Hello,

We hire out welding and laser cladding cells for worn shafts and rolls, and we repair them at our own cost. We need a six-axis robot arm with a very long reach, on its own stand, fitted with laser cladding optics and a side powder feed. We plan for 300 a year. It is a premium product: a stopped cell costs us more than a good part.

The wrist centre must reach 3,106 mm from the swivel axis. Payload is 20 kg, centred up to 200 mm from the wrist centre and 100 mm from the tool flange's axis. We need 320° of swivel, 250° at the elbow and 120° of wrist bend each way; at least 150°/s on the three main axes and 350°/s on the wrist. It should return to a point within ±0.2 mm. With the head off and the wrist straight, the last 1.2 m must pass a 250 x 150 mm gap.

The arm's foot sits 800 mm above the floor, level with our positioners. The stand uses our eight floor anchors, at the corners and mid-sides of an 820 mm square, and stays within a metre square. Arm, stand and head together may weigh 850 kg. The tool flange is ISO 9409-1-40-4-M6. Our cabinets supply 200 V three-phase, 4 kW. Fibre, powder, gas and water come from overhead.

The air carries spatter and fine metal powder. If power fails, the arm must hold its load, and it must keep its position counts through a battery change. Wrists get hit, so our fitters must be able to exchange one on site. A head that was taken off must go back within 1 mm, and a knock should spoil cheap pieces before the optics.

The maker is a machine builder who works with a jobbing foundry. This volume pays for no permanent moulds, and their mills take work 1.5 m long but only half a metre tall.

Regards

---

## What 3.1 m of reach asks of the shoulder

The links are 145 mm forward to the shoulder, 1,150 mm of lower arm, a 200 mm rise at the elbow and 1,800 mm of forearm. Stretched out, that is 145 + 1,150 + √(1,800² + 200²) = 3,106 mm.

The worst static case is the arm level with 20 kg held 200 mm past the wrist centre. With estimated link masses (lower arm 91 kg, cautiously taken at mid-length, elbow 40, forearm 26, wrist 3), the moment at the shoulder is 9.81 x (91 x 0.58 + 40 x 1.25 + 26 x 2.3 + 3 x 2.96 + 20 x 3.16) ≈ 2,300 N m. At the elbow it is about 780 N m.

The payload puts 20 x 9.81 x 0.2 = 39 N m on roll and bend, and half of that on twist. The wrist's own weight adds about 2 N m to the bend axis.

## Where the drives go

| Choice | Taken | Alternative, and why it loses |
|---|---|---|
| Elbow drive | Motor and reducer at the elbow | A parallel rod from the shoulder keeps the mass low, but its linkage locks at dead centre, short of 180°. The brief asks for 250°. |
| Shoulder | Plain drive, no balancer | A balancer would relieve the motor, but 2,300 N m is within the drive's 2,750. It would also add wear parts. |
| Bend and twist motors | Crosswise in the fork, with belts | On the bend axis: 2 x (50 + 122 mm of motor) = 344 mm wide, against a 250 mm gap. |
| | | Behind the elbow with long shafts: a 30 mm steel tube 1.4 m long whirls near 2,400 rpm, and bend needs 5,300. It would need bearings along the forearm. |

## Torque, axis by axis

| Axis | Needed, N m | Rated / peak, N m | Motor and ratio |
|---|---|---|---|
| S, swivel | acceleration only | 1,960 / 4,900 | 4 kW, 121 |
| L, lower arm | 2,300 | 2,750 / 6,500 | 4 kW, 125 |
| U, upper arm | 780 | 1,020 / 2,600 | 1.5 kW, 127 |
| R, roll | 41 | 63 / 137 | 400 W, 87 |
| B, bend | 41 | 44 / 74 | 400 W, 80 |
| T, twist | 20 | 25 / 56 | 400 W, 50 |

The stretched arm has about 550 kg m² about S, so the peak torque brings it to 180°/s in about 0.4 s. Three motor sizes cover six axes, which keeps the spares shelf short.

S, L and U use cycloidal reducers with main bearings inside. The S unit sees an estimated 6,900 N m of tilt at L's peak, against 8,820 allowed. R, B and T use strain wave sets. The R spur gears and the T mitre gears sit ahead of their reducers, so their backlash is divided by 80 and 50.

## Iron below the shoulder, aluminium beyond it

The base and turret barely load the drives, so they are iron. The lower arm's casting is about 50 kg in A356. With the same walls in iron it would gain some 80 kg and add about 0.45 kN m at the shoulder, which would use up L's margin.

The lower arm is bolted to its reducers on one side only, so that the elbow can swing past. The forearm therefore runs about 175 mm beside the shank at mid-length. A closed box, 162 x 165 mm there with 18 mm walls, takes the twist.

## A thin forearm

The tube is 98 mm across with a 7 mm wall at its slimmest. U's whole peak torque there gives 2,600 N m / 42,500 mm³ = 61 MPa. Sand-cast A356 in T6 yields at about 165 MPa; its fatigue under such peaks must still be worked out. Twenty kilograms at the wrist centre bends the tube by about 1.3 mm (196 N x 1,450³ / 3EI). This sag repeats, so it affects absolute accuracy more than repeatability.

Two taper roller bearings back to back carry the forearm, and the R reducer passes only torque. At U's peak they see a radial load of at most 2,600 N m / 0.12 m = 22 kN, against ratings of 97 and 48 kN.

The fork is a separate casting on eight M8 screws and two dowels. This makes the whole wrist one exchange unit.

## Pieces at 300 a year

| Pieces | Material | Process, and what it asks |
|---|---|---|
| Pedestal | S235, 8 and 25 mm | Cut and welded. At 800 mm tall it fits no mill, so the top plate is faced first and welded on a strongback. |
| Base; turret | cast iron; ductile iron | Sand cast with 1.5° draft, milled |
| Lower arm, elbow casing, forearm tube, fork, wrist body, covers | A356 | Sand cast round cores, milled. Tube and fork are too long to stand in the mill; they are faced lying and located by dowels. |
| Pinions, R gear | 16MnCr5 | Hobbed, case-hardened |
| Stop posts, stop pin and dog, tool flange, wrist shafts | 42CrMo4 | Turned |
| R shaft, bearing sleeves, cable tubes | C45 | Turned; seal lands ground |
| Connector box, guards, brackets | S235, DC01 | Laser cut, folded where needed |
| R motor plate, wrist nose, bearing holders | 6061-T6 | Turned; the plate is laser cut and bored |
| Harness guide | PA12 | Sintered; no mould to pay for |
| Preload shims; gaskets | spring steel; NBR | Laser cut; shims ground to the measured stack |
| Head bracket; powder nozzle; shield | 5052-H32; copper; stainless 304 | Cut and bent; sawn and tapered; laser cut |

Motors, reducers, bearings, seals, belts, pulleys, mitre gears, connectors and optics are bought.

## Stops

L's peak torque on a post 218 mm from the axis is 30 kN. With a lever of up to 15 mm on its 26 mm end, bored 11 mm, the post sees about 270 MPa; 42CrMo4, quenched and tempered, yields at about 650. U's post takes 15 kN and S's pin 25. On S, a pin pushes a sliding dog to the end of its slot, which lets the turret turn the full 360° before it stops.

## Leads through six joints

Seven leads rise through a 60 mm tube in the hollow S reducer, with slack coiled in the base. Two trunks and the user wires then loop past L and U in a fabric sleeve, clamped on rubber inserts. The L loop bends on an estimated 127 mm, 9 diameters of the thickest lead. The U loop bends on about 85 mm, only 6 diameters, so the trunks must be robot cable rated for that.

The wrist leads form one 15 mm braided harness through R's 20 mm tube. It is changed as a unit. The backup board, drawn here without its other components, carries two battery sockets, so that a new pack goes in before the old one comes out.

## Assembly and service

The order is pedestal; turret with S reducer and base; S motor and connector box; L drive; lower arm; elbow with U and R; forearm tube; then the fork with its wrist, built on the bench. The harness, the elbow's covers and the head come last.

The L and U pinions have seal lands wider than their teeth, and the R pinion, 48 mm across, passes its motor's 50 mm seat. Each of these motors comes out with its pinion on. L's and U's brakes leave with their motors, and the arm would then fall. Before either motor is loosened, both joints are therefore laid on their stops: the lower arm level to the rear, just past L's -90°, and the forearm forward above it, just past U's 80°. There the weight presses each joint onto its stop. Even with 20 kg on the flange, and with the lower arm's own weight left out for caution, the moment to the rear at L is 9.81 x (40 x 1.07 + 26 x 0.05 - 3 x 0.60 - 20 x 0.79) ≈ 260 N m. The stops hold the drives' peaks, 6,500 and 2,600 N m, and the weight brings at most 2,300 at L and 780 at U. A hoist's sling on the link that the motor drives is the second hold. If the motor is dead, the hoist carries that link to its stop while the brake is released. The gear rooms have grease ports. To exchange a wrist, the collar screws come out, the fork is drawn forward on the harness's slack, the harness's clip is undone and four plugs are pulled.

## The head

A pilot in the flange's 25 mm bore centres the bracket and a 6 mm dowel clocks it. The copper nozzle and thin shield stand out furthest beside the beam and are meant to bend first.

## Check against the brief

| Target | Verdict |
|---|---|
| Reach 3,106 mm | Met |
| 20 kg at the stated offsets | L, U, R and T met on estimated masses. B has only 3 N m to spare and isn't shown until the wrist's moment and its seals' drag are measured |
| Swivel 320°, elbow 250°, bend ±120° | Met as axis ranges: 360°, 286°, ±140°; with the head on, the usable bend depends on how the twist axis stands |
| 150 and 350°/s | Met by the motors: 178 and 400°/s at the slowest axes; the L reducer's speed limit is to be confirmed |
| ±0.2 mm | To be tested; at full reach it is 13 arc seconds |
| 250 x 150 mm gap for 1.2 m | Met: 204 mm over the fork's covers, 130 mm at the collar |
| Foot height, anchors, metre square | Met: 800 mm, 820 mm square, 900 mm plate |
| 850 kg | Met by estimate, 743 kg; to be weighed |
| Tool flange | Met: four M6 on a 40 mm circle, 50 mm spigot, 25 mm bore, 6 mm pin hole |
| Fibre, powder, gas and water from overhead | Lines drawn from above; their slack over the axes' travel is to be worked out |
| 200 V, 4 kW | Voltage met; average power to be tested. Lifting the stretched arm at 150°/s takes 2,300 N m x 2.62 rad/s = 6.0 kW: the buyer must say whether the cabinets allow such peaks, or the drives need an energy store |
| Holds its load without power | Met: the L brake holds 36 x 125 = 4,500 N m, U's 1,650, R's 113, B's 104, T's 65 |
| Counts kept through a battery change | Provided for with a second battery socket; to be tested |
| Spatter and powder | Gear rooms sealed, covers and harness guide on gaskets. The slits in the guide's spout end 4 mm before its rubber insert does, as longer ones would open into the casing; to be tested |
| Wrist exchange on site | Provided for; to be tested |
| Head back within 1 mm | About 0.5 mm expected; to be tested |
| Cheap pieces give way first | To be tested |
| 300 a year, no permanent moulds | Met: cast in sand, the guide sintered. The mills take the longest casting, the lower arm (1,414 mm), and the tallest, the turret (485 mm on its side) |
| Cost | Not costed |

The stops hold the drives' torque, but not a hit at full speed without damage. The controller's limits must prevent that, and stops that take one are replaced. If those limits fail, the stops must still catch the arm, bent but unbroken. This need is missed so far: stretched out and swivelling at 180°/s, the arm carries 550 x 3.14² / 2 ≈ 2,700 J, and the stops as drawn aren't sized for that. How much the pins, posts and buffers take up as they yield, and whether the castings behind them hold, must be worked out for S, L and U before release.

design.py (build123d, millimetres) builds the pieces and their assembly, and ends with product, the parts list, where each made piece names the folder of its shop programs. Its other words: bodies: what moves as one, the first standing still; joins: how the copies of a body hold; joints: a tree, each at 0 in the pose drawn; flexible: thin and springy; stops: copies that meet at the end of a range; couples: gears, screws, belts and cables; cables: drawn only; order: each copy with the way it comes from, and how far; show: about six seconds of the product at work; stands: false if it is held, hung or bolted down; mounted: what a wall, door or bench holds; yearly: how many are made in a year; spec: the ratings, loads, sizes and flows of such a product; drives: what moves each axis; tools: tool points with their payload; tolerances: datums, sizes and fits that matter, by piece. Part 1 of 5:

FILE: design.py
"""Six-axis long-reach arm (20 kg, 3106 mm) on a welded pedestal, with a laser cladding head.

Axes: S swivel, L lower arm, U upper arm, R roll, B bend, T twist. Each link is drawn in its own frame:
x forward, y to the robot's left, z up, with the lower arm upright and the forearm level.
"""
import math
from collections import defaultdict, namedtuple
from types import SimpleNamespace as Sizes

from build123d import *


# ---- Skeleton and pose
PEDESTAL_HEIGHT = 800
SHOULDER_X, SHOULDER_Z = 145, 540
LOWER_ARM, ELBOW_RISE, FOREARM, FLANGE_X = 1150, 200, 1800, 110
POSE = dict(S=-62, L=26, U=15, R=-33, B=-79, T=29)
RANGES = dict(S=(-180, 180), L=(-90, 135), U=(-206, 80), R=(-190, 190), B=(-140, 140), T=(-360, 360))

# ---- Shop standards
DRAFT, STOCK, PLAY, LEAD_IN = 1.5, 3, 0.04, 0.5  # PLAY comes off pilots and spigots
SNUG, LIGHT, DRIVEN = 0.02, 0.008, 0.06  # interference: rings under a turning load (m5, N7), keys and dowels; the other rings (k5, K7); what is driven or shrunk in (P7)
CORD, GLAND = 3, (4, 2.4)  # O-rings, and the width and depth of their grooves: 20% squeeze, 74% fill
RING_MOUTH = (1.5, 2.6)  # the 30 degree lead-in of a bore that an O-ring enters: width, depth
SHIM = 0.5  # nominal, of the bought shim rings, which are picked to the stack as measured
SLEEVE_SHIM, SHIM_STOCK = 1, 0.5
DOWELS = {"Small dowel": (3, 10), "Dowel": (6, 14), "Large dowel": (16, 40)}
SLIP = 0.03  # play of a dowel in the piece that comes off
SPOT, COVER_SPOT = 2, 14  # depth of the spot faces under screw heads, and their diameter on the elbow's covers
EDGE = 0.3  # break on the cut edges that a hand meets
PITCH = {3: 0.5, 4: 0.7, 5: 0.8, 6: 1, 8: 1.25, 10: 1.5, 12: 1.75, 20: 2.5}
CLEAR = {3: 3.4, 4: 4.5, 5: 5.5, 6: 6.6, 8: 9, 10: 11, 12: 13.5, 20: 22}
CAP_HEAD = {3: (5.5, 2.5), 4: (7, 3), 5: (8.5, 4), 6: (10, 5), 8: (13, 6), 10: (16, 8), 12: (18, 10), 20: (30, 17)}  # ISO 4762: head, key
BUTTON_HEAD = {4: (7.6, 2.2, 2.5)}  # ISO 7380: head, height, key
WASHERS = {4: (4.3, 9, 0.8), 8: (8.4, 16, 1.6), 10: (10.5, 20, 2), 12: (13, 24, 2.5), 20: (21, 37, 3)}  # ISO 7089, 300 HV
KEYS = {10: (3, 1.8, 1.4), 14: (5, 3, 2.3), 16: (5, 3, 2.3), 22: (6, 3.5, 2.8)}  # DIN 6885: width, depth in shaft, depth in hub

# ---- Servo motors: the flange's face is z = 0 and the shaft points to +z
LARGE = Sizes(name="Large motor", square=180, flange=18, corner=14, pilot=114.3, pilot_h=3, pcd=200, screw=12, stack=108, brake=(160, 36), encoder=(104, 56),
              rotor=(110, 72), shaft=22, collar=(28, 6), reach=48, end_screw=8, washer=(32, 3), sockets=(34, 24))
MEDIUM = Sizes(name="Medium motor", square=130, flange=12, corner=11, pilot=110, pilot_h=4, pcd=145, screw=8, stack=86, brake=(104, 32), encoder=(84, 44),
               rotor=(72, 56), shaft=16, collar=(21, 6), reach=41, end_screw=6, washer=(25, 2), sockets=(24, 15), leads=(9, 6))
SMALL = Sizes(name="Small motor", square=60, flange=6, corner=3, pilot=50, pilot_h=3, pcd=70, screw=4, stack=70, brake=(54, 28), encoder=(52, 24),
              rotor=(30, 48), shaft=14, collar=(18, 5), reach=26.5, end_screw=4, washer=(20, 1.2), sockets=(14, 12), leads=(6, 5))

# ---- Cycloidal reducers: the carrier's face is z = 0 and the input lies toward +z; sizes and screws estimated for each class
S_RV = Sizes(name="S reducer", out=260, out_pcd=208, ring=181, out_n=18, out_screw=12, od=328, flange=(17, 51), pcd=306, screw=12, body=284, tail=270, length=82,
             bore=72, module=1.5, sun=56, planet=44, pins=52, face=12, crank=26)
L_RV = Sizes(name="L reducer", out=222, out_pcd=196, ring=170, out_n=24, out_screw=12, od=295, flange=(17, 45), pcd=272, screw=12, body=250, tail=236, length=100,
             bore=38, module=1.5, sun=28, planet=62, pins=56, face=15, crank=28)
U_RV = Sizes(name="U reducer", out=160, out_pcd=140, ring=120, out_n=15, out_screw=10, od=222, flange=(14, 38), pcd=204, screw=8, body=186, tail=172, length=72,
             bore=28, module=1.25, sun=24, planet=54, pins=56, face=11, crank=18)
CASE_SCREWS, CASE_PILOT, OUT_RECESS = 16, 12, 3
MOTOR_RING, MOTOR_RING_GAP = (109, 2.5), 2  # under the S motor's pilot
S_OUT_Z, L_OUT_Y, U_OUT_Y = 205, -70, -95  # the carriers' faces
S_MOTOR_Z, L_MOTOR_Y, U_MOTOR_Y = 350, 80, 20  # the motors' seats
S_MODULE, S_PINION, S_WHEEL, S_MOTOR_ANGLE = 2, 40, 116, 143
S_CENTRES = S_MODULE * (S_PINION + S_WHEEL) / 2
S_BEARING_Z, S_SEAL_Z, S_TUBE, S_TUBE_BORE, S_TUBE_LENGTH = 323, 334, 70, 60, 171

# ---- Bearings and seals (bore, outside, width)
BEARINGS = {"Centre gear bearing": (80, 100, 10), "R bearing": (90, 125, 23), "R rear bearing": (65, 90, 17), "B bearing": (60, 78, 10), "T bearing": (40, 65, 10),
            "Shaft bearing": (10, 22, 6), "B input bearing": (10, 22, 6), "Pilot bearing": (6, 13, 5)}
BEARING_FLANGE, PILOT_FLOAT = (25, 1.5), 1  # the B input shaft is located by its flanged bearing alone; the pilot bearing slides in its seat
SEALS = {"S seal": (70, 90, 10), "L seal": (50, 72, 8), "U seal": (35, 52, 7), "R seal": (105, 125, 12), "R inner seal": (85, 100, 9), "R rear seal": (65, 80, 8),
         "R tube seal": (25, 40, 7), "B seal": (65, 78, 5), "T seal": (50, 60, 5)}
O_RINGS = {**{f"{rv.name[0]} O-ring": (rv.body - 2 * GLAND[1], CORD) for rv in (S_RV, L_RV, U_RV)}, **{f"{rv.name[0]} carrier O-ring": (rv.ring, CORD) for rv in (S_RV, L_RV, U_RV)},
           "Tube O-ring": (S_TUBE - 0.6, CORD), "S motor O-ring": MOTOR_RING, "R motor O-ring": (53, 1.8)}  # bore as fitted, cord

# ---- Pedestal, base and connector box
TOP_STOCK = 5  # faced off the top plate, which is then welded while bolted to a flat strongback: the whole pedestal fits no mill
TOP_PLATE, FLOOR_PLATE, PLATE_T, SIDE_T, SIDE_TOP, SIDE_LEAN, ANCHOR = 470, 900, 25, 8, 216, 11, 410
FOOT, FOOT_T, FOOT_HOLE, FOOT_PIN_Y = 450, 30, (192, 108), 200
FEED, CLEAT_SPAN, CLEAT_X, CLEAT_RISES = 22, 72, 110, (180, 540)  # the cabinet's cables and their cleats
DRUM_R, DRUM_WALL, DECK_UNDER = 160, 28, 180
SUMP, SUMP_R, DRAIN_D, DRAIN_Z = (22, 3), 74, 9, 192  # a gutter under the S reducer's cranks leads the old grease out through the drum
FOOT_EARTH = (-196, -152)
BOX_X, BOX_DEPTH, BOX_W, BOX_H, BOX_Z, BOX_T, BOX_LIP = -227, 130, 250, 206, 120, 4, 28
DUCT_W, DUCT_TOP, DUCT_Z, DUCT_WINDOW = 176, 180, 105, (116, 90)
# The S stop: a pin under the turret pushes a dog to the end of its slot, 1.5 degrees past either end of the range
S_STOP_R, S_STOP_PIN, S_STOP_SOCKET = 196, (36, 66), (263, 30)
DOG, DOG_FOOT, DOG_TRAVEL, DOG_PLAY, DOG_GUIDE, DOG_Z = (32, 72), (48, 14), 39, 0.4, (60, 164, 45), 177
POWER_INLET, ENCODER_INLET = Sizes(at=(-55, -26), length=120, screws=130), Sizes(at=(55, -40), length=94, screws=103)  # heavy-duty connectors, sizes 24B and 16B
HOOD_W, HOOD_H = 43, 62
BOX_RAIL, BOX_GASKET, BOX_GASKET_FITTED = 14, 2, 1.6
BOARD, BOARD_HOLES, BOARD_AT, BOARD_T, STANDOFF = (70, 44), (62, 36), (58, 52), 1.6, 10  # on the box's back wall, its sockets toward the hatch
HATCH, HATCH_AT, HATCH_WINDOW, HATCH_SCREWS = (84, 98, 3), (-59, 24), (56, 78, 8), (70, 84)  # in the box's side; it carries the battery
BATTERY, BATTERY_SCREWS = (36, 54, 18), 64
BATTERY_SOCKET, SOCKET_PINS, BATTERY_SOCKETS = (7, 9, 7), (-1.25, 1.25), [(24, 6.25), (24, -6.25)]  # two on the board: a new pack goes in before the old one comes out
SENSOR_SOCKET_AT, SENSOR_THREAD, SENSOR_PLUG = (0, -20), 16, (28, 26)  # between the hoods; the plug's reach and height
# The leads that cross the base as one bundle: diameter, and place in the bundle
LEADS = {"S power": (14, -15, -11), "S encoder": (8, -20, 6), "L power": (14, 3, 18), "L encoder": (8, 17, 10),
         "power trunk": (14, 2, -18), "encoder trunk": (12, 17, -8), "user wires": (6, 3, -1)}
ENTRY_FRAME, ENTRY_WINDOW, ENTRY_Z, EARTH_Z = (160, 76, 15), 60, 96, 166
SLACK_COIL = [(0, 0, 170), (-31, -13, 92), (-34, -39, 59), (-17, -68, 38), (16, -86, 29), (56, -84, 30), (86, -61, 33), (99, -21, 42), (76, 72, 98), (-5, 104, 115),
              (-84, 45, 118), (-140, 6, 110), (BOX_X, 0, ENTRY_Z)]  # with the tube, a metre of free lead for the 180 degrees of twist
# Service loops in the box, which let the wired connector plate come 200 off
SERVICE_LOOPS = {
    "S power": [(-293, 47, 123), (-243, 17, 190), (-251, -48, 211), (-279, -76, 197), (-316, -71, 162), (-326, -42, 139), (-311, -8, 123)],
    "L power": [(-278, 39, 109), (-255, 19, 165), (-259, 11, 181), (-279, -9, 203), (-324, -40, 195), (-344, -51, 144), (-320, -36, 95)],
    "power trunk": [(-270, 72, 131), (-253, 86, 118), (-247, 110, 72), (-280, 108, 34), (-309, 92, 29), (-330, 60, 42), (-323, 23, 70)],
    "encoder trunk": [(-264, -75, 114), (-254, -82, 108), (-242, -107, 68), (-273, -114, 33), (-319, -97, 31), (-332, -27, 78), (-323, -20, 85)],
    "S encoder": [(-310, -52, 96), (-269, -45, 125), (-279, -7, 177), (-308, 16, 168), (-309, 29, 120)],
    "L encoder": [(-282, 82, 114), (-284, 85, 122), (-295, 76, 159), (-301, 9, 156), (-292, -25, 98)],
    "user wires": [(-307, -92, 78), (-308, -82, 65), (-305, 14, 50)],
    "backup lines": [(-306, -71, 111), (-251, -49, 92), (-293, 19, 111)],
    "earth": [(-269, 25, 115), (-261, 103, 102), (-238, 93, 166)],
    "battery": [(-313, -52, 136), (-317, -41, 153), (-300, -52, 184), (-290, -61, 188)],
    "sensor": [(-328, -20, 43)],
}
USER_SOCKET_AT, INLET_H, GLAND_V, GLAND_H, GLAND_TILT = (-72, 60), 22, 38, 34, 35

# ---- Turret
RIM_R, RIM_Z, DECK_R, DECK_Z = 240, (263, 284), 170, 338
SWIVEL_ROOM, SKIRT_ROOM = 138, (172, 208)  # radii
BARREL_R, BARREL_Y = 165, -58
LOBE_Y = -242
TURRET_WEB = [(52, 320), (58, 400), (50, 470), (300, 500), (311, 482, 14), (252, 388, 30), (226, 345, 30), (214, 280), (150, 280)]
TURRET_LOBE = [(-268, 259, 9), (112, 259, 9), (112, 299, 9), (-268, 299, 9)]
TURRET_SHELF = [(-20, 275), (178, 275), (178, 338, 16), (-20, 338, 16)]
TURRET_LUGS = [(-76, 546, 5), (-76, 520, 5), (0, 470), (0, 546)], [(228, 381), (259, 334, 5), (212, 303), (200, 350)]  # meet the L stop squarely at both ends
WEB_ROOM, WEB_WINDOW = [(74, 342, 8), (146, 336), (204, 318, 8), (216, 352), (254, 432, 4), (204, 400), (145, 387), (74, 404, 8)], (186, 366)
PAD_ROOM = [(-278, -42, 8), (-280, 0), (-246, 82), (-144, 210, 10), (-60, 150), (-100, -42)]
MOTOR_PAD = [(-296, BARREL_Y), (-298, 0), (-262, 92, 30), (-146, 238, 24), (22, 116, 24), (56, 30), (57, 0), (55, BARREL_Y)]
JUNCTION, JUNCTION_AT = (94, 48, 44), (-246, 350)
LEAD_PAD_Z, LEAD_PAD_HOLES, LEAD_GLAND, BRACE_T = 360, [(-50, 15), (-20, 54)], 63, 4  # the gland that takes the bundle round with the turret
LEAD_BRACKET = [(42, 42, 30), (-16, 70, 8), (-64, 14, 8), (-40, -42, 26), (42, -42, 36)]
ANCHOR_AT, ANCHOR_TURN, ANCHOR_SIZE, ANCHOR_RISE, ANCHOR_TILT = (-234, -172, 293), 195, (44, 48, 114), 58, -8  # the bracket on the turret aims the harness outward and down
GUARD_X, GUARD_Y, GUARD_Z, GUARD_T = (18, 50, 190, 206), 294, (360, 475, 635), 4
GUARD_WINDOW, GUARD_WINDOW_AT = (80, 56, 12), (228, 464)
CABLE_GUARD_X, CABLE_GUARD_Z, CABLE_GUARD_T = (-126, 104), (268, 336), 3

# ---- Lower arm; rows: z, half depth, inner face, outer face, corner radius
HUB_R, HUB_Y, HUB_FLOOR, HEAD_R, HEAD_Y, HEAD_FLOOR = 152, -205, -100, 112, -162, -125
ARM_ROWS = [(0, 146, -76, -196, 38), (70, 137, -76, -216, 38), (150, 116, -78, -233, 36), (260, 99, -80, -239, 33), (400, 89, -84, -247, 30), (570, 81, -92, -257, 30),
            (720, 78, -128, -262, 30), (860, 82, -156, -263, 30), (970, 90, -152, -261, 30), (1040, 97, -124, -242, 28), (1100, 104, -103, -203, 24), (1150, 108, -100, -156, 18)]
ARM_WALL, ARM_HOLLOW = 18, (70, 1070)
HARNESS_PADS, HARNESS_PLATE, ARM_WINDOW = ((218, -243), (836, -267)), (164, 180, 4), (56, 110)  # pads: z, y
PAD_W, PAD_STOCK, HUB_STOCK = 110, 4, 6  # the pads are faced first, and the arm lies on them while both hubs are machined
HUB_PILOT, HUB_PILOT_SUNK, HUB_PILOT_OUT = 60, 8, 6  # a steel ring in a bored seat centres each reducer carrier
SLEEVE, CLAMP_SPAN, CLAMP_T, PLATE_PITCH = 48, 84, 2, 75
CLAMP_W, INSERT_D = 28, 50  # inside the sleeve, each clamp squeezes a split rubber insert by 3 onto the leads
HARNESS = {"power trunk": (4, 12), "encoder trunk": (-12, 6), "user wires": (15, -3)}  # places in the sleeve
ARM_FIXTURE_RISE, ARM_FIXTURE_Y = -55, (-72, -134)  # screws through both walls hold the arm on its pads while it is machined
STOP_SEATS = ((35, -129, 215), (35, -203, 985))  # floors of the sockets of the L and U stops, which meet just past both ends of the ranges
STOP_FOOT, STOP_POST, STOP_GRIP, STOP_PAD, STOP_SOCKET = (52, 73), (26, 108), 94, (36, 24), 70
STOP_CORE, STOP_SCREW_BOSS = STOP_FOOT[0] - 2 * STOCK, (26, 29)  # the sockets are cored, so that their bosses freeze with the wall

# ---- Elbow casing and R drive
CASING_HALF, CASING_REAR, CASING_FRONT, CASING_PAD, ELBOW_R = 90, 100, 336, -92, 115
CASING = [(96, 280), (331, 280, 18), (331, 122, 20), (268, 70, 60), (190, 46, 80), (128, 4), (106, 66, 60), (96, 112, 60)]
ELBOW_WEB = [(0, 0), (20, 108), (110, 124), (180, 60), (166, 34), (78, -78)]
ELBOW_WEB_SIDES, ELBOW_WEB_BLEND = (52, 15), 10  # the web carries the whole forearm, and is nearly as wide as the barrel
CASING_ROOM = [(118, 75, 8), (138, 26, 8), (187, 58), (262, 82, 30), (298, 112, 8), (298, 264, 8), (118, 264, 8)]
TOP_PAD, TOP_PAD_X, TOP_PAD_Z = (110, 120), 255, 286
REAR_COVER, REAR_COVER_Z, COVER_WALL, SCALLOP, COVER_FOOT = (178, 146, 205), 204, 5, 23, 12
U_COVER, U_COVER_FLANGE = (154, 178), (212, 8)
STOP_BLOCK, STOP_BLOCKS_AT = (110, 32, 24), ((118, 176, 0), (161, 89, 90))  # x, z, angle
CASING_LUG, CASING_BOSS, OUTLET_AT = (302, 104), (302, 226), (240, 130)  # x, z
GUIDE, GUIDE_WINDOW, GUIDE_AT = (116, 92, 10), (76, 52, 16), (236, 160)  # the guide's thickness includes its gasket
SPOUT_D, SPOUT_BORE, SPOUT_RISE, SPOUT_BEND, SPOUT_SWING = 60, 48, 110, 90, 218
COLLET_D, COLLET_LENGTH, BAND_W = 55, 34, 20
COLLET_RING = (2, 6)  # from the insert's inner end to the slits and the end of the fabric: here rubber lies on an unslit ring and keeps powder out
R_UNIT = Sizes(od=115, flange=9, pcd=102, body=90, depth=27.5, out_z=21, length=51.5, bore=29, shaft=35, out=76, out_pcd=57, inlet=42, in_pcd=35.5)  # size 25
R_SEAT_X, R_REAR_X, R_BEARING_X, R_SEAL_X, R_SHAFT_FLOOR = 185, 199, 296, 324, 241
R_REAR_SEAL_X, R_INNER_SEAL_X, R_GREASE_ROOM = 226, 280, 6  # floors of the seals that keep the grease of reducer and front bearing out of the cable room
R_REAR_END, R_BEARING_END = R_REAR_X + BEARINGS["R rear bearing"][2], R_BEARING_X + BEARINGS["R bearing"][2]
R_INLET_X, R_VENT_X, R_VENT_Z = R_BEARING_X - 3.5, (R_BEARING_END + R_SEAL_X) / 2, 282  # grease ways behind and before the front bearing
R_TUBE, R_TUBE_SEAT, R_TUBE_BORE, R_TUBE_X, R_LINER_BORE = SEALS["R tube seal"][0], 28, 20, (87, 208), 18
LINER_GRIP = 0.1  # the slit liner springs into the tube's bore
R_TEETH, R_PINION, R_GEAR_LENGTH, R_GASKET, R_GASKET_FITTED = 50, 46, 35, 0.5, 0.4  # module 1; the pinion passes the motor's seat
R_MOTOR_GROOVE = (55.2, 2.5, 1.35)  # of the O-ring under the motor's flange: mean diameter, width, depth
R_OUT_X = R_SEAT_X - R_UNIT.flange + R_UNIT.out_z
R_PLATE, R_PLATE_T = [(-63, -62, 16), (55, -62, 8), (82, -32, 8), (82, 32, 8), (55, 62, 8), (-63, 62, 16)], 10
R_GEAR_FACE, R_GEAR_HUB, LEAD_HOLE, ELBOW_PLUG_H = 11, 46, 25, 32
ELBOW_DUCT, ELBOW_DUCT_AT = (19, 56, 9), (-72.5, -20)  # passes both trunks and their flat plugs
TRUNK_PLUGS = {"power trunk": (15, 26, -30), "encoder trunk": (15, 22, -4)}  # thickness, width, place along the duct

# ---- Forearm tube (x from the elbow) and fork (x from the wrist centre)
TUBE_START, TUBE_END, TUBE_WALL = 350, 1235, 7
# Tube and fork are too long to stand in the mill: their flanges are faced lying, and located by two dowels in place of a spigot
ROOT_R, ROOT_T, ROOT_PCD = 82, 14, 140
COLLAR_R, COLLAR_T, COLLAR_PCD, COLLAR_BORE = 65, 18, 108, 86
# The forearm harness: four leads in a braided sleeve, clipped to a stay at each end, with plugs that pass the R cable tube in file
BRAID, CLIP_W, CLIP_T, LEAD_PLUG, WRIST_PLUG_H = 15, 12, 1.5, (10, 11, 16), 20
STAY_X, STAY_W, STAY_H, STAY_T, STAY_CLIP = (19, 38), 28, 100, 3, (-4, 9)  # across the stay: the harness and the clip's screw
ELBOW_LOOPS = [[(-12, -15, 140), (-57, -29, 98)], [(8, 5, 130), (-15, -46, 126)], [(-43, 27, 156), (-74, -1, 107)], [(-55, -26, 164), (-64, -26, 113)]]
COIL_X, COIL_R, COIL_TURNS = (380, 1100), 32, 4
TUBE_OUTSIDE = [(59, 368, 5), (49, 480, 300), (50, 900), (55, 1060, 300), (53, 1190, 20)]  # radius, x, blend
TUBE_BOSSES = [(x, r, angle) for x, r in ((656, 53), (1060, 58)) for angle in (222, 270)]  # threads for the user's hose clips
TUBE_LUGS, TUBE_LUG = ((516, 50), (1164, 54)), (22, 76, 8)  # x and radius of the clamping lugs, which are milled off once both flanges are faced
FORK_R, FORK_HALF, FORK_BACK, GAP_HALF, GAP_ROOT, NECK_R = 50, 77, -360, 52.5, -128, 44
BELT_FLOOR, BELT_ROOM, SLEEVE_SEAT, COVER_H = 66, 36, 60, 24
GASKET_T, GASKET_FITTED = 1, 0.8
B_MOTOR_X, T_MOTOR_X = -205, -315  # belts of 530 and 750
MOTOR_WINDOW, MOTOR_SLOTS, MOTOR_PLATE_T = (-32, 40), (-40, 48), 6
BELT_PITCH, BELT_W, PULLEY_TEETH, PULLEY_W, PULLEY_Y = 5, 9, 24, 12, 81  # HTD 5M
COVER_SCREWS = [(x, z) for x in (-52, -150, -260, -356) for z in (-42, 42)]

# ---- Wrist
WRIST_R, WRIST_HALF, WRIST_FRONT, NOSE_D, NOSE_PCD = 47, 50, 55, 90, 79
CUP = Sizes(od=70, width=7.5, pcd=62, pitch=50.8, depth=21, boss=32, boss_t=4, bore=16, boss_pcd=24, hub=7)  # strain wave set, size 20
B_BEARING_Y, B_SEAL_Y, B_SPLINE_Y, OUTER_BEARING_Y = 34, 45, 64, 72.5
B_JOURNAL, B_RELIEF = 60 - PLAY / 2, 0.5  # the sleeves slide (g5) into the standing inner rings, which lie between their shoulders and the body's relief
T_HOLDER_X, T_SPLINE_X, T_BEARING_X, NOSE_END, RETAINER_END = 42, 51, 83, 96, 103
MITRE = Sizes(module=1.5, teeth=20, front=12, back=27)
TOOL_SPIGOT, TOOL_BORE, TOOL_PCD = 50, 25, 40  # ISO 9409-1-40-4-M6
HEAD_PILOT, CAP_TOP, BEARING_PLATE = 16, OUTER_BEARING_Y + 6, (19.6, 60, 1.5)

# ---- Cladding head, on the flange's face
BRACKET_LEAF = [(40, 0), (-40, 0), (-40, -12, 8), (-116, -46, 10), (-116, -150, 10), (18, -150, 10), (40, -60, 40)]
BRACKET_W, BRACKET_T, BRACKET_DROP, BRACKET_BEND = 80, 8, 46, (22, 14)  # bend: angle, radius
OPTICS, OPTICS_AT, OPTICS_LEAN, FIBRE_V = 48, (24, 0), -14, 200
HOLDER, HOLDER_AT, HOLDER_LEAN = (40, 144, 42), (-89, -108), 4
BLADE, BLADE_T = [(30, -20, 3), (-64, -16, 20), (-140, 6, 3), (-140, 28, 3), (30, 20, 3)], 3
NOZZLE_D, NOZZLE_WALL, NOZZLE_LENGTH = 12, 4, 192
NOZZLE_TIP, NOZZLE_SEAT, NOZZLE_SET = (6, 24), 34, 26

# ---- Turned pieces: first z, then the steps (diameter, up to z) outside and inside; a cone names the diameter that it starts from, too
SHAFT_SEAT, JOURNAL = BEARINGS["Shaft bearing"][1] - LIGHT, BEARINGS["Shaft bearing"][0] + LIGHT
TURNED = {
    "S cable tube": (-6, [(106, 0), (S_TUBE + 2 * GLAND[1] - 0.2, 10 - GLAND[0]), (S_TUBE - PLAY, S_TUBE_LENGTH - 7), (S_TUBE - 4, S_TUBE_LENGTH, S_TUBE - PLAY)],
                     [(S_TUBE_BORE, S_TUBE_LENGTH)]),  # the tip leads the seal's lip on, to DIN 3760
    "S stop pin": (0, [(S_STOP_PIN[0] + DRIVEN, S_STOP_PIN[1] - STOP_PAD[1]), (STOP_POST[0], S_STOP_PIN[1])], []),
    "S stop dog": (0, [DOG_FOOT, DOG], []),
    "Stop post": (0, [(STOP_FOOT[0] - 2 * PLAY, STOP_FOOT[1]), (32, STOP_POST[1] - STOP_PAD[1]), STOP_POST], [(CLEAR[10], STOP_GRIP), (17, STOP_POST[1])]),
    "Hub pilot": (-HUB_PILOT_SUNK, [(HUB_PILOT - PLAY / 2, HUB_PILOT_OUT)], [(44, HUB_PILOT_OUT)]),
    "R cable tube": (R_TUBE_X[0], [(34, 90), (R_TUBE_SEAT + DRIVEN, 100), (R_TUBE, R_TUBE_X[1] - 5), (R_TUBE - 2.6, R_TUBE_X[1], R_TUBE)], [(R_TUBE_BORE, R_TUBE_X[1])]),  # tip to DIN 3760
    "R shaft": (195, [(44 - PLAY, R_OUT_X), (65 + LIGHT, R_OUT_X + 1.2, 63.8), (65 + LIGHT, 233), (85, 240, 80.4), (85, R_BEARING_X - 2), (90 + SNUG, R_BEARING_END), (105, 338), (2 * ROOT_R, TUBE_START)],
                [(40, 203), (36, R_SHAFT_FLOOR), (70, TUBE_START)]),
    "B sleeve": (B_BEARING_Y, [(B_JOURNAL, B_SEAL_Y - 1), (65, 51), (CUP.od - PLAY, SLEEVE_SEAT + SLEEVE_SHIM), (84, BELT_FLOOR)], [(54, B_SPLINE_Y), (CUP.od, BELT_FLOOR)]),
    "T sleeve": (MITRE.back, [(30, B_BEARING_Y), (B_JOURNAL, B_SEAL_Y - 1), (65, 51), (CUP.od - PLAY, SLEEVE_SEAT + SLEEVE_SHIM), (84, BELT_FLOOR), (30, 78.5)], [(SHAFT_SEAT, 33), (19, OUTER_BEARING_Y), (SHAFT_SEAT, 78.5)]),
    "B bearing cap": (69.5, [(76, 75), (BEARING_PLATE[1], CAP_TOP)], [(CUP.od, 71.5), (56, OUTER_BEARING_Y), (SHAFT_SEAT, CAP_TOP - BEARING_FLANGE[1]), (BEARING_FLANGE[0] + 0.6, CAP_TOP)]),
    "T bearing holder": (MITRE.back, [(36 - PLAY, T_HOLDER_X), (52, 46), (30, 50)], [(SHAFT_SEAT, 33), (19, 44), (SHAFT_SEAT, 50)]),
    "Wrist nose": (WRIST_FRONT, [(NOSE_D, NOSE_END)], [(CUP.od, 58.5), (56, T_BEARING_X), (65 - LIGHT, NOSE_END)]),
    "Seal retainer": (93 + SHIM, [(65 - LIGHT - PLAY, NOSE_END + 0.05), (NOSE_D, RETAINER_END)], [(56, RETAINER_END - 5), (60, RETAINER_END)]),  # shimmed to nip the split outer ring
    "Clamp ring": (79.5, [(48, T_BEARING_X)], [(CUP.bore, T_BEARING_X)]),
    "Tool flange": (77, [(CUP.bore - PLAY, T_BEARING_X + 0.1), (40 + LIGHT, 93), (TOOL_SPIGOT, FLANGE_X)], [(0, FLANGE_X - 6), (TOOL_BORE, FLANGE_X)]),
    "Head pilot": (-5, [(TOOL_BORE - PLAY / 2, 0), (HEAD_PILOT + DRIVEN, BRACKET_T - 0.5)], []),
    "B input shaft": (37, [(6 + LIGHT, 42), (8, 53), (13, 57), (JOURNAL, 92.5)], []),
    "T cross shaft": (10, [(13, MITRE.front), (JOURNAL, 92.5)], []),
    "T input shaft": (10, [(13, MITRE.front), (JOURNAL, 65)], []),
    "Long spacer": (33, [(14, OUTER_BEARING_Y)], [(10.2, OUTER_BEARING_Y)]),
    "Short spacer": (33, [(14, 44)], [(10.2, 44)]),
}
KEY_LENGTH, KEYWAYS = 10, {"B input shaft": (64, 86), "T cross shaft": (21, 86), "T input shaft": (21, 58)}
# Pinions: motor, module, teeth, hub diameter, where the teeth begin
PINIONS = {"S pinion": (LARGE, S_MODULE, S_PINION, 40, 32), "L pinion": (LARGE, L_RV.module, L_RV.sun, 36, 32),
           "U pinion": (MEDIUM, U_RV.module, U_RV.sun, 25, 29), "R pinion": (SMALL, 1, R_PINION, 24, 17)}
SEAL_LANDS, LAND_END = {"L pinion": SEALS["L seal"][0], "U pinion": SEALS["U seal"][0]}, 14
R_GEAR_BLANK = (-2, [(R_GEAR_HUB, R_GEAR_LENGTH - R_GEAR_FACE), (R_TEETH + 2, R_GEAR_LENGTH)], [(R_UNIT.inlet, 0), (R_UNIT.bore, R_GEAR_LENGTH)])


# ---- Planes, patterns and machined features
WAYS = {"+X": (1, 0, 0), "-X": (-1, 0, 0), "+Y": (0, 1, 0), "-Y": (0, -1, 0), "+Z": (0, 0, 1), "-Z": (0, 0, -1)}
UP, DOWN = (Align.CENTER, Align.CENTER, Align.MIN), (Align.CENTER, Align.CENTER, Align.MAX)
CENTRE = [(0, 0)]
Cut = namedtuple("Cut", "kind name plane points d depth cored pitch through", defaults=(0, 0, False))


def facing(way, x=0, y=0, z=0, turn=0):
    """A plane that looks that way."""
    plane = Plane((x, y, z), x_dir=(0, 1, 0) if "X" in way else (1, 0, 0), z_dir=WAYS[way])
    return Plane(plane.location * Rot(0, 0, turn))


def polar(r, angle):
    return r * math.cos(math.radians(angle)), r * math.sin(math.radians(angle))


def circle_of(pcd, count, start=0):
    return [polar(pcd / 2, start + 360 * k / count) for k in range(count)]


def mirrored(points):
    """The same places, seen from the mating face."""
    return [(u, -v) for u, v in points]


def corners(w, h, at=(0, 0)):
    return [(at[0] + a * w / 2, at[1] + b * h / 2) for a, b in ((-1, -1), (1, -1), (1, 1), (-1, 1))]


def oblong(w, h, r, at=(0, 0)):
    return [(*p, r) for p in corners(w, h, at)]


def tapped(name, plane, points, d, depth, through=False, pitch=None):
    return Cut("tap", name, plane, points, d, depth, 0, pitch or PITCH[d], through)


def drilled(name, plane, points, d, depth, through=True):
    return Cut("drill", name, plane, points, d, depth, through=through)


def sunk_heads(name, plane, points, depth):
    """Room for the head of a fixture screw under a face that is milled to that depth; it ends in the drill's point."""
    return Cut("sink", name, plane, points, 16, depth + 6)


def reamed(name, plane, points, d, depth, through=False):
    return Cut("ream", name, plane, points, d, depth, through=through)


def bored(name, plane, d, depth, cored=0, points=CENTRE):
    """A round pocket under the plane; cored: the opening that is there before."""
    return Cut("bore", name, plane, points, d, depth, cored)


def spot_faced(name, plane, points, d):
    """Flats for screw heads in a cast floor; the plane is that of the flats."""
    return Cut("spot", name, plane.offset(10), points, d, 10)


def faced(name, plane, shape, stock=2 * STOCK, inner=0):
    """Clears what stands over the plane inside an outline, or between a diameter and an inner one."""
    if isinstance(shape, list):
        return Cut("face", name, plane.offset(stock), shape, 0, stock)
    return Cut("ring", name, plane.offset(stock), CENTRE, shape, stock, inner)


def washer_seats(x, pcd, rim):
    """Seats behind a flange with eight M8 screws, whose back is at x; they are milled from the rim, two from each side."""
    high, aside = polar(pcd / 2, 22.5)
    width = WASHERS[8][1] + 1
    floor = round(high - width / 2, 1)
    return [faced(f"washer seat {way} {k}", facing(way, x + 6).offset(floor), oblong(12, width + 8, 4, (0, side * aside)), rim - floor)
            for way in ("+Y", "+Z", "-Y", "-Z") for k, side in enumerate((-1, 1), 1)]


def ring_groove(rv, plane):
    """Seals the carrier's face between its crank bores and its screws."""
    outside = rv.ring + 2 * CORD
    return faced(f"{rv.name[0]} O-ring groove", plane.offset(-GLAND[1]), outside, GLAND[1], inner=outside - 2 * GLAND[0])


def motor_holes(m):
    return circle_of(m.pcd, 4, 45)


def case_holes(rv):
    return circle_of(rv.pcd, CASE_SCREWS, 180 / CASE_SCREWS)


def carrier_taps(rv):
    return tapped("carrier screws", facing("-Z"), circle_of(rv.out_pcd, rv.out_n), rv.out_screw, 2 * rv.out_screw)


def shaft_tap(end, d):
    return tapped("end screw", facing("+Z", z=end), CENTRE, d, 2.75 * d)


def ports(name, plane, points, length):
    """Grease ways, tapped for a plug at their mouths."""
    short = length < 16
    return drilled(f"{name} ways", plane, points, 7, length), tapped(f"{name} plugs", plane, points, 8, length if short else 12, short, 1)


def fine_port(name, plane, length):
    """A grease way that narrows under its plug, to enter between a bearing and a seal."""
    return drilled(f"{name} ways", plane, CENTRE, 3, length), tapped(f"{name} plugs", plane, CENTRE, 8, 11, pitch=1)


def pinned(name, plane, points, dowel, depth, tight=False, through=False):
    return reamed(name, plane, points, DOWELS[dowel][0] + (-SNUG if tight else SLIP), depth, through)


def zero_hole(axis, plane):
    """One of two holes, on either side of a joint, that the mastering gauge's pins enter at the axis's zero"""
    return reamed(f"{axis} zero", plane, CENTRE, 5, 6)


def tube_boss(x, r, angle):
    return Plane((x, *polar(r, angle)), x_dir=(1, 0, 0), z_dir=(0, *polar(1, angle)))


def key_seat(z):
    return facing("+X", 5 - KEYS[10][1], 0, z, turn=90)


def keyway(z):
    return Cut("slot", f"keyway at {z}", key_seat(z).offset(KEYS[10][1]), CENTRE, KEYS[10][0] - SNUG, KEYS[10][1])


def table(*cuts):
    return {c.name: c for c in cuts}


FOOT_HOLES = corners(2 * FOOT_HOLE[0], 2 * FOOT_HOLE[1]) + corners(2 * FOOT_HOLE[1], 2 * FOOT_HOLE[0])
FOOT_PINS, DOG_HOLES, DOG_SEAT = [(0, -FOOT_PIN_Y), (0, FOOT_PIN_Y)], corners(34, 138), facing("+Z", -S_STOP_R, 0, DOG_Z)
CLEATS, TOP_FIXTURE = [(CLEAT_X, rise) for rise in CLEAT_RISES], circle_of(240, 8)
DUCT_FACE = facing("-X", BOX_X, 0, DUCT_Z)
BOX_HOLES, ENTRY_HOLES, EARTH_HOLE = corners(140, 92, (0, DUCT_Z - ENTRY_Z)), [(y, DUCT_Z - ENTRY_Z) for y in (-72, 72)], [(0, DUCT_Z - EARTH_Z)]
LIP_HOLES, RAIL_Z = [(y, z) for y in (-106, 106) for z in (-88, 0, 88)], (BOX_H - BOX_RAIL) / 2 - BOX_T
PANEL_HOLES = LIP_HOLES + [(0, -RAIL_Z), (0, RAIL_Z)]
INLETS, SOCKET_HOLES = {"Cable": POWER_INLET, "Encoder": ENCODER_INLET}, corners(30, 30)
HATCH_SEAT, HATCH_HOLES, BATTERY_HOLES = facing("-Y", HATCH_AT[0], -BOX_W / 2, HATCH_AT[1]), corners(*HATCH_SCREWS), circle_of(BATTERY_SCREWS, 2, 90)
S_TUBE_HOLES = circle_of(92, 4, 45)
S_CASE_Z, L_CASE_Y, U_CASE_Y = S_OUT_Z + S_RV.flange[1], L_OUT_Y + L_RV.flange[1], U_OUT_Y + U_RV.flange[1]
S_MOTOR_SEAT = facing("+Z", *polar(S_CENTRES, S_MOTOR_ANGLE), S_MOTOR_Z, turn=S_MOTOR_ANGLE)
L_MOTOR_SEAT = facing("+Y", SHOULDER_X, L_MOTOR_Y, SHOULDER_Z)
L_CASE_SEAT = facing("-Y", SHOULDER_X, L_CASE_Y, SHOULDER_Z)
GUARD_HOLES = [(-116, v) for v in (-36, 0, 36)]
CABLE_GUARD_HOLES = [(x, 279) for x in (-106, -11, 84)]
JUNCTION_HOLES = [(18, -12), (38, -12)]
ANCHOR_SEAT, ANCHOR_HOLES = facing("+Z", *ANCHOR_AT, turn=ANCHOR_TURN), [(-30, -13), (-30, 13)]
ANCHOR_FACE, CLAMP_HOLES = facing("+X", z=ANCHOR_RISE, turn=ANCHOR_TILT - 90), [(-CLAMP_SPAN / 2, 0), (CLAMP_SPAN / 2, 0)]
ARM_EARTH = (CLAMP_SPAN / 2, 50)
PLATE_HOLES = [(x * CLAMP_SPAN / 2, z * PLATE_PITCH) for z in (-1, 0, 1) for x in (-1, 1)]
PAD_PLANES = [facing("-Y", 0, y, z) for z, y in HARNESS_PADS]
CASING_BACK, CASING_MOUTH = facing("-X", CASING_REAR, 0, ELBOW_RISE), facing("+X", CASING_FRONT, 0, ELBOW_RISE)
REAR_COVER_SEAT = facing("-X", CASING_REAR, 0, REAR_COVER_Z)
GUIDE_SEAT, *STOP_BLOCK_SEATS = (facing("-Y", x, CASING_PAD, *at) for x, *at in (GUIDE_AT, *STOP_BLOCKS_AT))
R_PLATE_HOLES, R_DOWELS, R_MOTOR_AT = corners(92, 100), [(-54, 36), (62, -40)], ((R_TEETH + R_PINION) / 2, 0)
ELBOW_PLUG_AT = (-62, -17)
ELBOW_PLUG_HOLES = [(-50, ELBOW_PLUG_AT[1] + v) for v in (-21, 21)]
REAR_COVER_HOLES, U_COVER_HOLES = corners(156, 124), circle_of(188, 4)
GUIDE_HOLES, STOP_BLOCK_HOLES = [(18, -37), (49, -37), (49, 37), (-49, 24)], [(-2, 0), (42, 0)]
STOP_BLOCK_PIN = (20, 0)
STOP_BLOCK_PAD = oblong(68, 40, 6, STOP_BLOCK_PIN)
ROOT_HOLES, COLLAR_HOLES = circle_of(ROOT_PCD, 8, 22.5), circle_of(COLLAR_PCD, 8, 22.5)
ROOT_PINS, COLLAR_PINS = ([polar(pcd / 2, angle) for angle in (0, 135)] for pcd in (ROOT_PCD, COLLAR_PCD))  # each flange goes on one way only
WRIST_PLUG_HOLES, STAY_HOLES = circle_of(66, 2), [(33, -7), (33, 7)]
STAY_FACE, ELBOW_SOCKETS, WRIST_SOCKETS = facing("-X", STAY_X[0], 0, STAY_H - 8), corners(13, 13, (-66, -14)), corners(14, 14)
U_LEAD_HOLE, REAR_LEAD_HOLE = facing("+Y", 39, U_COVER[0] / 2, 112), facing("+Y", 36, REAR_COVER[1] / 2, 176)
GROMMET_HOLES = (-4, 6)
COLLAR_X = TUBE_END - FOREARM
SLEEVE_HOLES, SPLINE_HOLES, BOSS_HOLES = circle_of(78, 12, 15), circle_of(CUP.pcd, 12), circle_of(CUP.boss_pcd, 8, 22.5)
NOSE_HOLES, HOLDER_HOLES, BOSS_PINS = circle_of(NOSE_PCD, 6, 30), circle_of(45, 4, 45), circle_of(27, 2)
B_CUP_Y, T_CUP_X = B_SPLINE_Y - CUP.depth, T_SPLINE_X + CUP.width + CUP.depth
SLOT_HOLES = [(x, z) for x in MOTOR_SLOTS for z in (-22, 22)]
LEAF = Pos(0, -BRACKET_DROP, -BRACKET_BEND[1]) * Rot(BRACKET_BEND[0], 0, 0) * Pos(0, 0, BRACKET_BEND[1])
OPTICS_PLACE, HOLDER_PLACE = Pos(*OPTICS_AT, BRACKET_T) * Rot(0, 0, OPTICS_LEAN), Pos(*HOLDER_AT, BRACKET_T) * Rot(0, 0, HOLDER_LEAN)
OPTICS_TAPS = tapped("optics screws", facing("-Z"), corners(28, 60, (0, 90)), 6, 10)
HOLDER_TAPS = tapped("bracket screws", facing("-Z"), [(0, -42), (0, 24)], 6, 10)
OPTICS_PINS, HOLDER_PINS = (pinned("bracket dowels", facing("-Z"), at, "Dowel", 8) for at in ([(0, 56), (0, 124)], [(11, -50), (-11, 32)]))
R_OUT_TAPS = tapped("output screws", facing("+Z", z=R_UNIT.out_z), circle_of(R_UNIT.out_pcd, 12), 4, 8)
STANDOFF_TAP = tapped("board screw", facing("+Z", z=STANDOFF), CENTRE, 3, 6)
COUPLING_NUT = tapped("coupling nut", facing("+Z", z=14), CENTRE, 12, 9, True, 1)  # of the sensor's plug, IEC 61076-2-101
SPOUT = Plane(Rot(0, 0, SPOUT_SWING) * Pos(SPOUT_BEND, 0, SPOUT_RISE + SPOUT_BEND) * Rot(0, 90, 0))
NOZZLE_END, HOSE_END = (facing(way, 0, WAYS[way][1] * HOLDER[1] / 2, OPTICS / 2) for way in ("-Y", "+Y"))
R_IN_Z = R_UNIT.out_z - 4 - R_UNIT.length
R_IN_TAPS = tapped("input screws", facing("-Z", z=R_IN_Z), circle_of(R_UNIT.in_pcd, 6), 3, 6)


def seen_from_above(place, cut):
    return [tuple((place * cut.plane.location * Pos(*p)).position)[:2] for p in cut.points]


def fork_side(way, side, motor_x):
    """Cover face, belt room and sleeve seat in one side of the fork."""
    at = lambda y, x=0: facing(way, x, WAYS[way][1] * y)
    return [faced(f"{side} cover face", at(FORK_HALF), oblong(490, 120, 10, (FORK_BACK / 2, 0)), STOCK),
            faced(f"{side} belt room", at(BELT_FLOOR), oblong(BELT_ROOM - FORK_BACK, 2 * BELT_ROOM, 34, ((FORK_BACK - BELT_ROOM) / 2, 0)), FORK_HALF - BELT_FLOOR),
            bored(f"{side} sleeve room", at(FORK_HALF), 86, FORK_HALF - SLEEVE_SEAT),
            bored(f"{side} sleeve seat", at(SLEEVE_SEAT), CUP.od, 9),
            tapped(f"{side} sleeve screws", at(SLEEVE_SEAT), SLEEVE_HOLES, 3, SLEEVE_SEAT - GAP_HALF, True),
            tapped(f"{side} plate screws", at(BELT_FLOOR, motor_x), SLOT_HOLES, 4, 8, True),
            tapped(f"{side} cover screws", at(FORK_HALF), COVER_SCREWS, 4, 10)]


# What is milled, drilled and tapped in each piece
CUTS = {
    "Pedestal back": table(tapped("cleat screws", facing("+Z", z=SIDE_T), [(x + s * CLEAT_SPAN / 2, rise) for x, rise in CLEATS for s in (-1, 1)], 6, SIDE_T, True)),
    "Pedestal top": table(faced("mounting face", facing("+Z", z=PLATE_T), oblong(TOP_PLATE + 4, TOP_PLATE + 4, 10), TOP_STOCK),
                          drilled("fixture holes", facing("+Z", z=PLATE_T + TOP_STOCK), TOP_FIXTURE, 7, PLATE_T + TOP_STOCK),
                          spot_faced("fixture screw heads", facing("+Z", z=PLATE_T - 5), TOP_FIXTURE, 14),
                          tapped("foot screws", facing("+Z", z=PLATE_T), FOOT_HOLES, 20, PLATE_T, True),
                          pinned("reference pins", facing("+Z", z=PLATE_T), FOOT_PINS, "Large dowel", 18, True)),
    "S stop guide": table(
        *[faced(name, facing("-Z", z=floor), oblong(d + DOG_PLAY, d + 2 * DOG_TRAVEL, d / 2), floor - top)
          for name, d, top, floor in (("foot room", DOG_FOOT[0], 0, DOG_FOOT[1] + DOG_PLAY), ("slot", DOG[0], DOG_FOOT[1], DOG_GUIDE[2] + 0.5))],
        drilled("screws", facing("+Z", z=DOG_GUIDE[2]), DOG_HOLES, CLEAR[12], DOG_GUIDE[2]),
        bored("screw heads", facing("+Z", z=DOG_GUIDE[2]), 20, 13, points=DOG_HOLES)),
    "Base": table(
        faced("mounting face", facing("-Z"), oblong(FOOT + 30, FOOT + 30, 10), STOCK),
        faced("reducer face", facing("+Z", z=S_OUT_Z + OUT_RECESS), oblong(340, 340, 10), STOCK + 2),
        bored("carrier seat", facing("+Z", z=S_OUT_Z + OUT_RECESS), S_RV.out, OUT_RECESS),
        bored("tube seat", facing("+Z", z=S_OUT_Z), S_TUBE, S_OUT_Z - DECK_UNDER + 1),
        drilled("carrier screws", facing("+Z", z=S_OUT_Z), carrier_taps(S_RV).points, CLEAR[12], S_OUT_Z - DECK_UNDER),
        drilled("foot screws", facing("-Z"), FOOT_HOLES, CLEAR[20], FOOT_T),
        pinned("reference pins", facing("-Z"), FOOT_PINS, "Large dowel", FOOT_T, through=True),
        faced("stop pad", DOG_SEAT, oblong(DOG_GUIDE[0] + 16, DUCT_W + 14, 10, (-7, 0))),
        tapped("stop screws", DOG_SEAT, DOG_HOLES, 12, 21),
        zero_hole("S", facing("+X", DRUM_R + 1, 0, 190)),
        ring_groove(S_RV, facing("+Z", z=S_OUT_Z)),
        faced("grease gutter", facing("+Z", z=S_OUT_Z - SUMP[1]), 2 * SUMP_R + SUMP[0], SUMP[1], inner=2 * SUMP_R - SUMP[0]),
        bored("S drain well", facing("+Z", 0, SUMP_R, S_OUT_Z), DRAIN_D + 7, S_OUT_Z - DRAIN_Z + 5),
        drilled("S drain way", facing("+Y", 0, DRUM_R + 1, DRAIN_Z), CENTRE, DRAIN_D, DRUM_R + 1 - SUMP_R, False),
        tapped("S drain plug", facing("+Y", 0, DRUM_R + 1, DRAIN_Z), CENTRE, 10, 12, pitch=1),
        faced("foot earth face", facing("+Z", *FOOT_EARTH, FOOT_T - SPOT), oblong(56, 22, 10, (-17, 0)), 2 * SPOT),
        tapped("foot earth screw", facing("+Z", *FOOT_EARTH, FOOT_T - SPOT, turn=180), CENTRE, 6, 17),
        spot_faced("carrier screw heads", facing("-Z", z=DECK_UNDER), carrier_taps(S_RV).points, 22),
        bored("tube flange face", facing("-Z", z=DECK_UNDER - SPOT), 110, SPOT),
        bored("tube O-ring seat", facing("-Z", z=DECK_UNDER), S_TUBE + 2 * GLAND[1], 10),
        tapped("tube screws", facing("-Z", z=DECK_UNDER), S_TUBE_HOLES, 6, 12),
        faced("box face", DUCT_FACE, oblong(DUCT_W + 20, 240, 10)),
        tapped("box screws", DUCT_FACE, BOX_HOLES, 6, 14),
        tapped("earth screw", DUCT_FACE, EARTH_HOLE, 6, 14),
        tapped("entry frame screws", DUCT_FACE, ENTRY_HOLES, 6, 14)),

    "Connector box": table(tapped("plate screws", facing("-X", -BOX_DEPTH), LIP_HOLES, 4, BOX_T, True), tapped("hatch screws", HATCH_SEAT, HATCH_HOLES, 4, BOX_T, True),
                           tapped("standoffs", facing("-X", -BOX_T, turn=180), corners(*BOARD_HOLES, BOARD_AT), 3, BOX_T, True)),
    "Battery hatch": table(tapped("battery screws", facing("-Z"), BATTERY_HOLES, 3, HATCH[2], True)),
    "Box lid": table(tapped("sensor screws", facing("+Z", z=BOX_T), [(-44, -100), (24, -100)], 4, BOX_T, True)),
    "Box rail": table(tapped("plate screw", facing("+Z", z=BOX_T), CENTRE, 4, BOX_T, True)),
    "Connector plate": table(
        tapped("inlet screws", facing("+Z", z=BOX_T), [p for inlet in INLETS.values() for p in corners(32, inlet.screws, inlet.at)], 4, BOX_T, True),
        tapped("socket screws", facing("+Z", z=BOX_T), corners(30, 30, (-USER_SOCKET_AT[0], USER_SOCKET_AT[1])), 3, BOX_T, True),
        tapped("sensor socket", facing("+Z", z=BOX_T), [SENSOR_SOCKET_AT], SENSOR_THREAD, BOX_T, True, 1.5)),
    "S cable tube": table(drilled("flange screws", facing("-Z", z=-6), S_TUBE_HOLES, CLEAR[6], 6)),
    "Turret": table(
        faced("S case face", facing("-Z", z=S_CASE_Z), S_RV.od + 16, 8, inner=250),
        bored("S case seat", facing("-Z", z=S_CASE_Z), S_RV.body, CASE_PILOT + 2, 2 * SWIVEL_ROOM),
        bored("centre bearing seat", facing("-Z", z=S_BEARING_Z - 2), 100 - SNUG, 12.5, 76),
        bored("S seal seat", facing("-Z", z=S_SEAL_Z - 0.5), 90, 10.5, 76),
        tapped("S case screws", facing("-Z", z=S_CASE_Z), case_holes(S_RV), 12, 20),
        bored("stop pin face", facing("-Z", S_STOP_R, 0, S_STOP_SOCKET[0] - 4), S_STOP_PIN[0] + 8, 4),
        bored("stop pin seat", facing("-Z", S_STOP_R, 0, S_STOP_SOCKET[0]), S_STOP_PIN[0], S_STOP_SOCKET[1]),
        faced("harness bracket pad", ANCHOR_SEAT, oblong(ANCHOR_SIZE[0] + 10, ANCHOR_SIZE[1] + 10, 10, (-ANCHOR_SIZE[0] / 2, 0))),
        tapped("harness bracket screws", ANCHOR_SEAT, ANCHOR_HOLES, 6, 14),
        tapped("lead bracket screws", facing("+Z", z=LEAD_PAD_Z), LEAD_PAD_HOLES, 6, 10),
        drilled("fixture holes", facing("+Z", z=300), [(-160, -215), (60, -222), (110, 196)], 9, 42),
        zero_hole("S", facing("+X", RIM_R, 0, sum(RIM_Z) / 2)),
        zero_hole("L", facing("+X", SHOULDER_X + BARREL_R, -10, SHOULDER_Z)),
        faced("S motor face", S_MOTOR_SEAT, oblong(168, 184, 10, (8, 0)), 9),
        bored("S motor seat", S_MOTOR_SEAT, LARGE.pilot, LARGE.pilot_h + MOTOR_RING_GAP, 84),
        bored("S pinion room", S_MOTOR_SEAT.offset(-5), 92, 57),
        tapped("S motor screws", S_MOTOR_SEAT, motor_holes(LARGE), 12, 20),
        faced("barrel face", facing("-Y", SHOULDER_X, BARREL_Y, SHOULDER_Z), 334, 2 * STOCK, inner=280),
        faced("lobe face", facing("-Y", 0, LOBE_Y, 279), oblong(410, 44, 10, (-78, 0)), STOCK),
        bored("L flange room", L_CASE_SEAT.offset(L_CASE_Y - BARREL_Y), L_RV.od + 3, L_CASE_Y - BARREL_Y, 242),
        bored("L case seat", L_CASE_SEAT, L_RV.body, CASE_PILOT + 2, 242),
        tapped("L case screws", L_CASE_SEAT, case_holes(L_RV), 12, 20),
        tapped("junction screws", facing("-Y", JUNCTION_AT[0], BARREL_Y, JUNCTION_AT[1]), JUNCTION_HOLES, 4, 9),
        tapped("cable guard screws", facing("-Y", y=LOBE_Y), CABLE_GUARD_HOLES, 6, 12),
        faced("L motor face", L_MOTOR_SEAT, 280, STOCK),
        bored("L motor seat", L_MOTOR_SEAT, LARGE.pilot, 4),
        bored("L seal seat", L_MOTOR_SEAT.offset(-4), SEALS["L seal"][1], LAND_END - 4),
        bored("L pinion way", L_MOTOR_SEAT.offset(-LAND_END), 58, 15),
        tapped("L motor screws", L_MOTOR_SEAT, motor_holes(LARGE), 12, 20),
        tapped("motor guard screws", L_MOTOR_SEAT, GUARD_HOLES, 6, 12),
        *ports("L grease", L_MOTOR_SEAT, [(0, -106), (0, 106)], 29),
        *ports("S grease", facing("+Z", z=DECK_Z), [(-90, -70), (-5, -110)], 17)),
    "Harness bracket": table(tapped("clamp screws", ANCHOR_FACE, CLAMP_HOLES, 6, BRACE_T, True)),
    "Harness stay": table(drilled("screws", facing("-Z"), STAY_HOLES, CLEAR[3], STAY_T), tapped("clip screw", STAY_FACE, [(STAY_CLIP[1], 0)], 4, STAY_T, True)),
    "Lower arm": table(
        *[faced(f"{end} pad", plane, oblong(PAD_W + 8, HARNESS_PLATE[1] + 14, 10), PAD_STOCK + 0.5) for end, plane in zip(("lower", "upper"), PAD_PLANES)],
        faced("hub face", facing("+Y", y=L_OUT_Y), 2 * HUB_R + 8, HUB_STOCK),
        bored("L pilot seat", facing("+Y", y=L_OUT_Y), HUB_PILOT - PLAY / 2 - DRIVEN, HUB_PILOT_SUNK, 16),
        *ports("L drain", facing("-Y", y=HUB_FLOOR), CENTRE, 40),
        faced("head face", facing("+Y", 0, U_OUT_Y, LOWER_ARM), 2 * HEAD_R + 8, HUB_STOCK),
        bored("U pilot seat", facing("+Y", 0, U_OUT_Y, LOWER_ARM), HUB_PILOT - PLAY / 2 - DRIVEN, HUB_PILOT_SUNK, 16),
        *ports("U drain", facing("-Y", 0, HEAD_FLOOR, LOWER_ARM), CENTRE, 40),
        *[sunk_heads(f"fixture screw head {axis}", facing("+Y", 0, y + HUB_STOCK, z), CENTRE, HUB_STOCK + HUB_PILOT_SUNK) for axis, y, z in (("L", L_OUT_Y, 0), ("U", U_OUT_Y, LOWER_ARM))],
        drilled("L carrier screws", facing("+Y", y=L_OUT_Y), carrier_taps(L_RV).points, CLEAR[12], L_OUT_Y - HUB_FLOOR),
        drilled("U carrier screws", facing("+Y", 0, U_OUT_Y, LOWER_ARM), carrier_taps(U_RV).points, CLEAR[10], U_OUT_Y - HEAD_FLOOR),
        ring_groove(L_RV, facing("+Y", y=L_OUT_Y)),
        ring_groove(U_RV, facing("+Y", 0, U_OUT_Y, LOWER_ARM)),
        spot_faced("L washers", facing("-Y", y=HUB_FLOOR + SPOT), carrier_taps(L_RV).points, 25),
        spot_faced("U washers", facing("-Y", 0, HEAD_FLOOR + SPOT, LOWER_ARM), carrier_taps(U_RV).points, 22),
        *[cut for axis, at in zip("LU", STOP_SEATS) for cut in (
            bored(f"{axis} stop socket", facing("+Y", *at).offset(STOP_SOCKET), STOP_FOOT[0], STOP_SOCKET), tapped(f"{axis} stop screw", facing("+Y", *at), CENTRE, 10, 19))],
        *[drilled(f"fixture holes {way} {z}", facing(way, 0, y, z + ARM_FIXTURE_RISE), CLAMP_HOLES, 7, 42 + PAD_STOCK)
          for (z, outer), inner in zip(HARNESS_PADS, ARM_FIXTURE_Y) for way, y in (("-Y", outer - PAD_STOCK), ("+Y", inner))],
        *[sunk_heads(f"fixture screw heads {z}", facing("-Y", 0, y - PAD_STOCK, z + ARM_FIXTURE_RISE), CLAMP_HOLES, PAD_STOCK + 1) for z, y in HARNESS_PADS],
        zero_hole("L", facing("+X", HUB_R, -86)),
        zero_hole("U", facing("-X", -HEAD_R, -110, LOWER_ARM + 4)),
        *[tapped(f"{end} earth screw", plane, [ARM_EARTH], 6, 14) for end, plane in zip(("lower", "upper"), PAD_PLANES)],
        *[tapped(f"{end} pad screws", plane, PLATE_HOLES, 6, 14) for end, plane in zip(("lower", "upper"), PAD_PLANES)]),
    "Stop block": table(drilled("screws", facing("+Z", z=STOP_BLOCK[2]), STOP_BLOCK_HOLES, CLEAR[10], STOP_BLOCK[2]),
                        bored("screw heads", facing("+Z", z=STOP_BLOCK[2]), 18, 10, points=STOP_BLOCK_HOLES),
                        pinned("dowel", facing("+Z", z=STOP_BLOCK[2]), [STOP_BLOCK_PIN], "Large dowel", STOP_BLOCK[2], through=True)),
    "Elbow casing": table(
        faced("side pads", facing("-Y", 0, CASING_PAD), oblong(240, 150, 10, (205, 137)), STOCK),
        faced("U case face", facing("-Y", y=U_CASE_Y), 2 * ELBOW_R + 2, STOCK, inner=150),
        bored("U case seat", facing("-Y", y=U_CASE_Y), U_RV.body, CASE_PILOT + 2, 176),
        tapped("U case screws", facing("-Y", y=U_CASE_Y), case_holes(U_RV), 8, 18),
        tapped("guide screws", GUIDE_SEAT, GUIDE_HOLES, 6, 12, True),
        *[tapped(f"stop screws {k}", seat, STOP_BLOCK_HOLES, 10, 19) for k, seat in enumerate(STOP_BLOCK_SEATS, 1)],
        *[pinned(f"stop dowel {k}", seat, [STOP_BLOCK_PIN], "Large dowel", 20, True) for k, seat in enumerate(STOP_BLOCK_SEATS, 1)],
        faced("U motor face", facing("+Y", y=U_MOTOR_Y), 2 * ELBOW_R + 2, STOCK),
        bored("U motor seat", facing("+Y", y=U_MOTOR_Y), MEDIUM.pilot, 5),
        bored("U seal seat", facing("+Y", y=U_MOTOR_Y - 5), SEALS["U seal"][1], LAND_END - 5),
        bored("U pinion way", facing("+Y", y=U_MOTOR_Y - LAND_END), 42, 12),
        tapped("U motor screws", facing("+Y", y=U_MOTOR_Y), motor_holes(MEDIUM), 8, 15),
        tapped("U cover screws", facing("+Y", y=U_MOTOR_Y), U_COVER_HOLES, 6, 15),
        faced("rear face", REAR_COVER_SEAT, oblong(210, 162, 10, (0, -6))),
        bored("gear room", CASING_BACK, R_UNIT.od + 1, R_SEAT_X - CASING_REAR, 80),
        bored("R pinion room", CASING_BACK, 58, 26, points=[R_MOTOR_AT]),
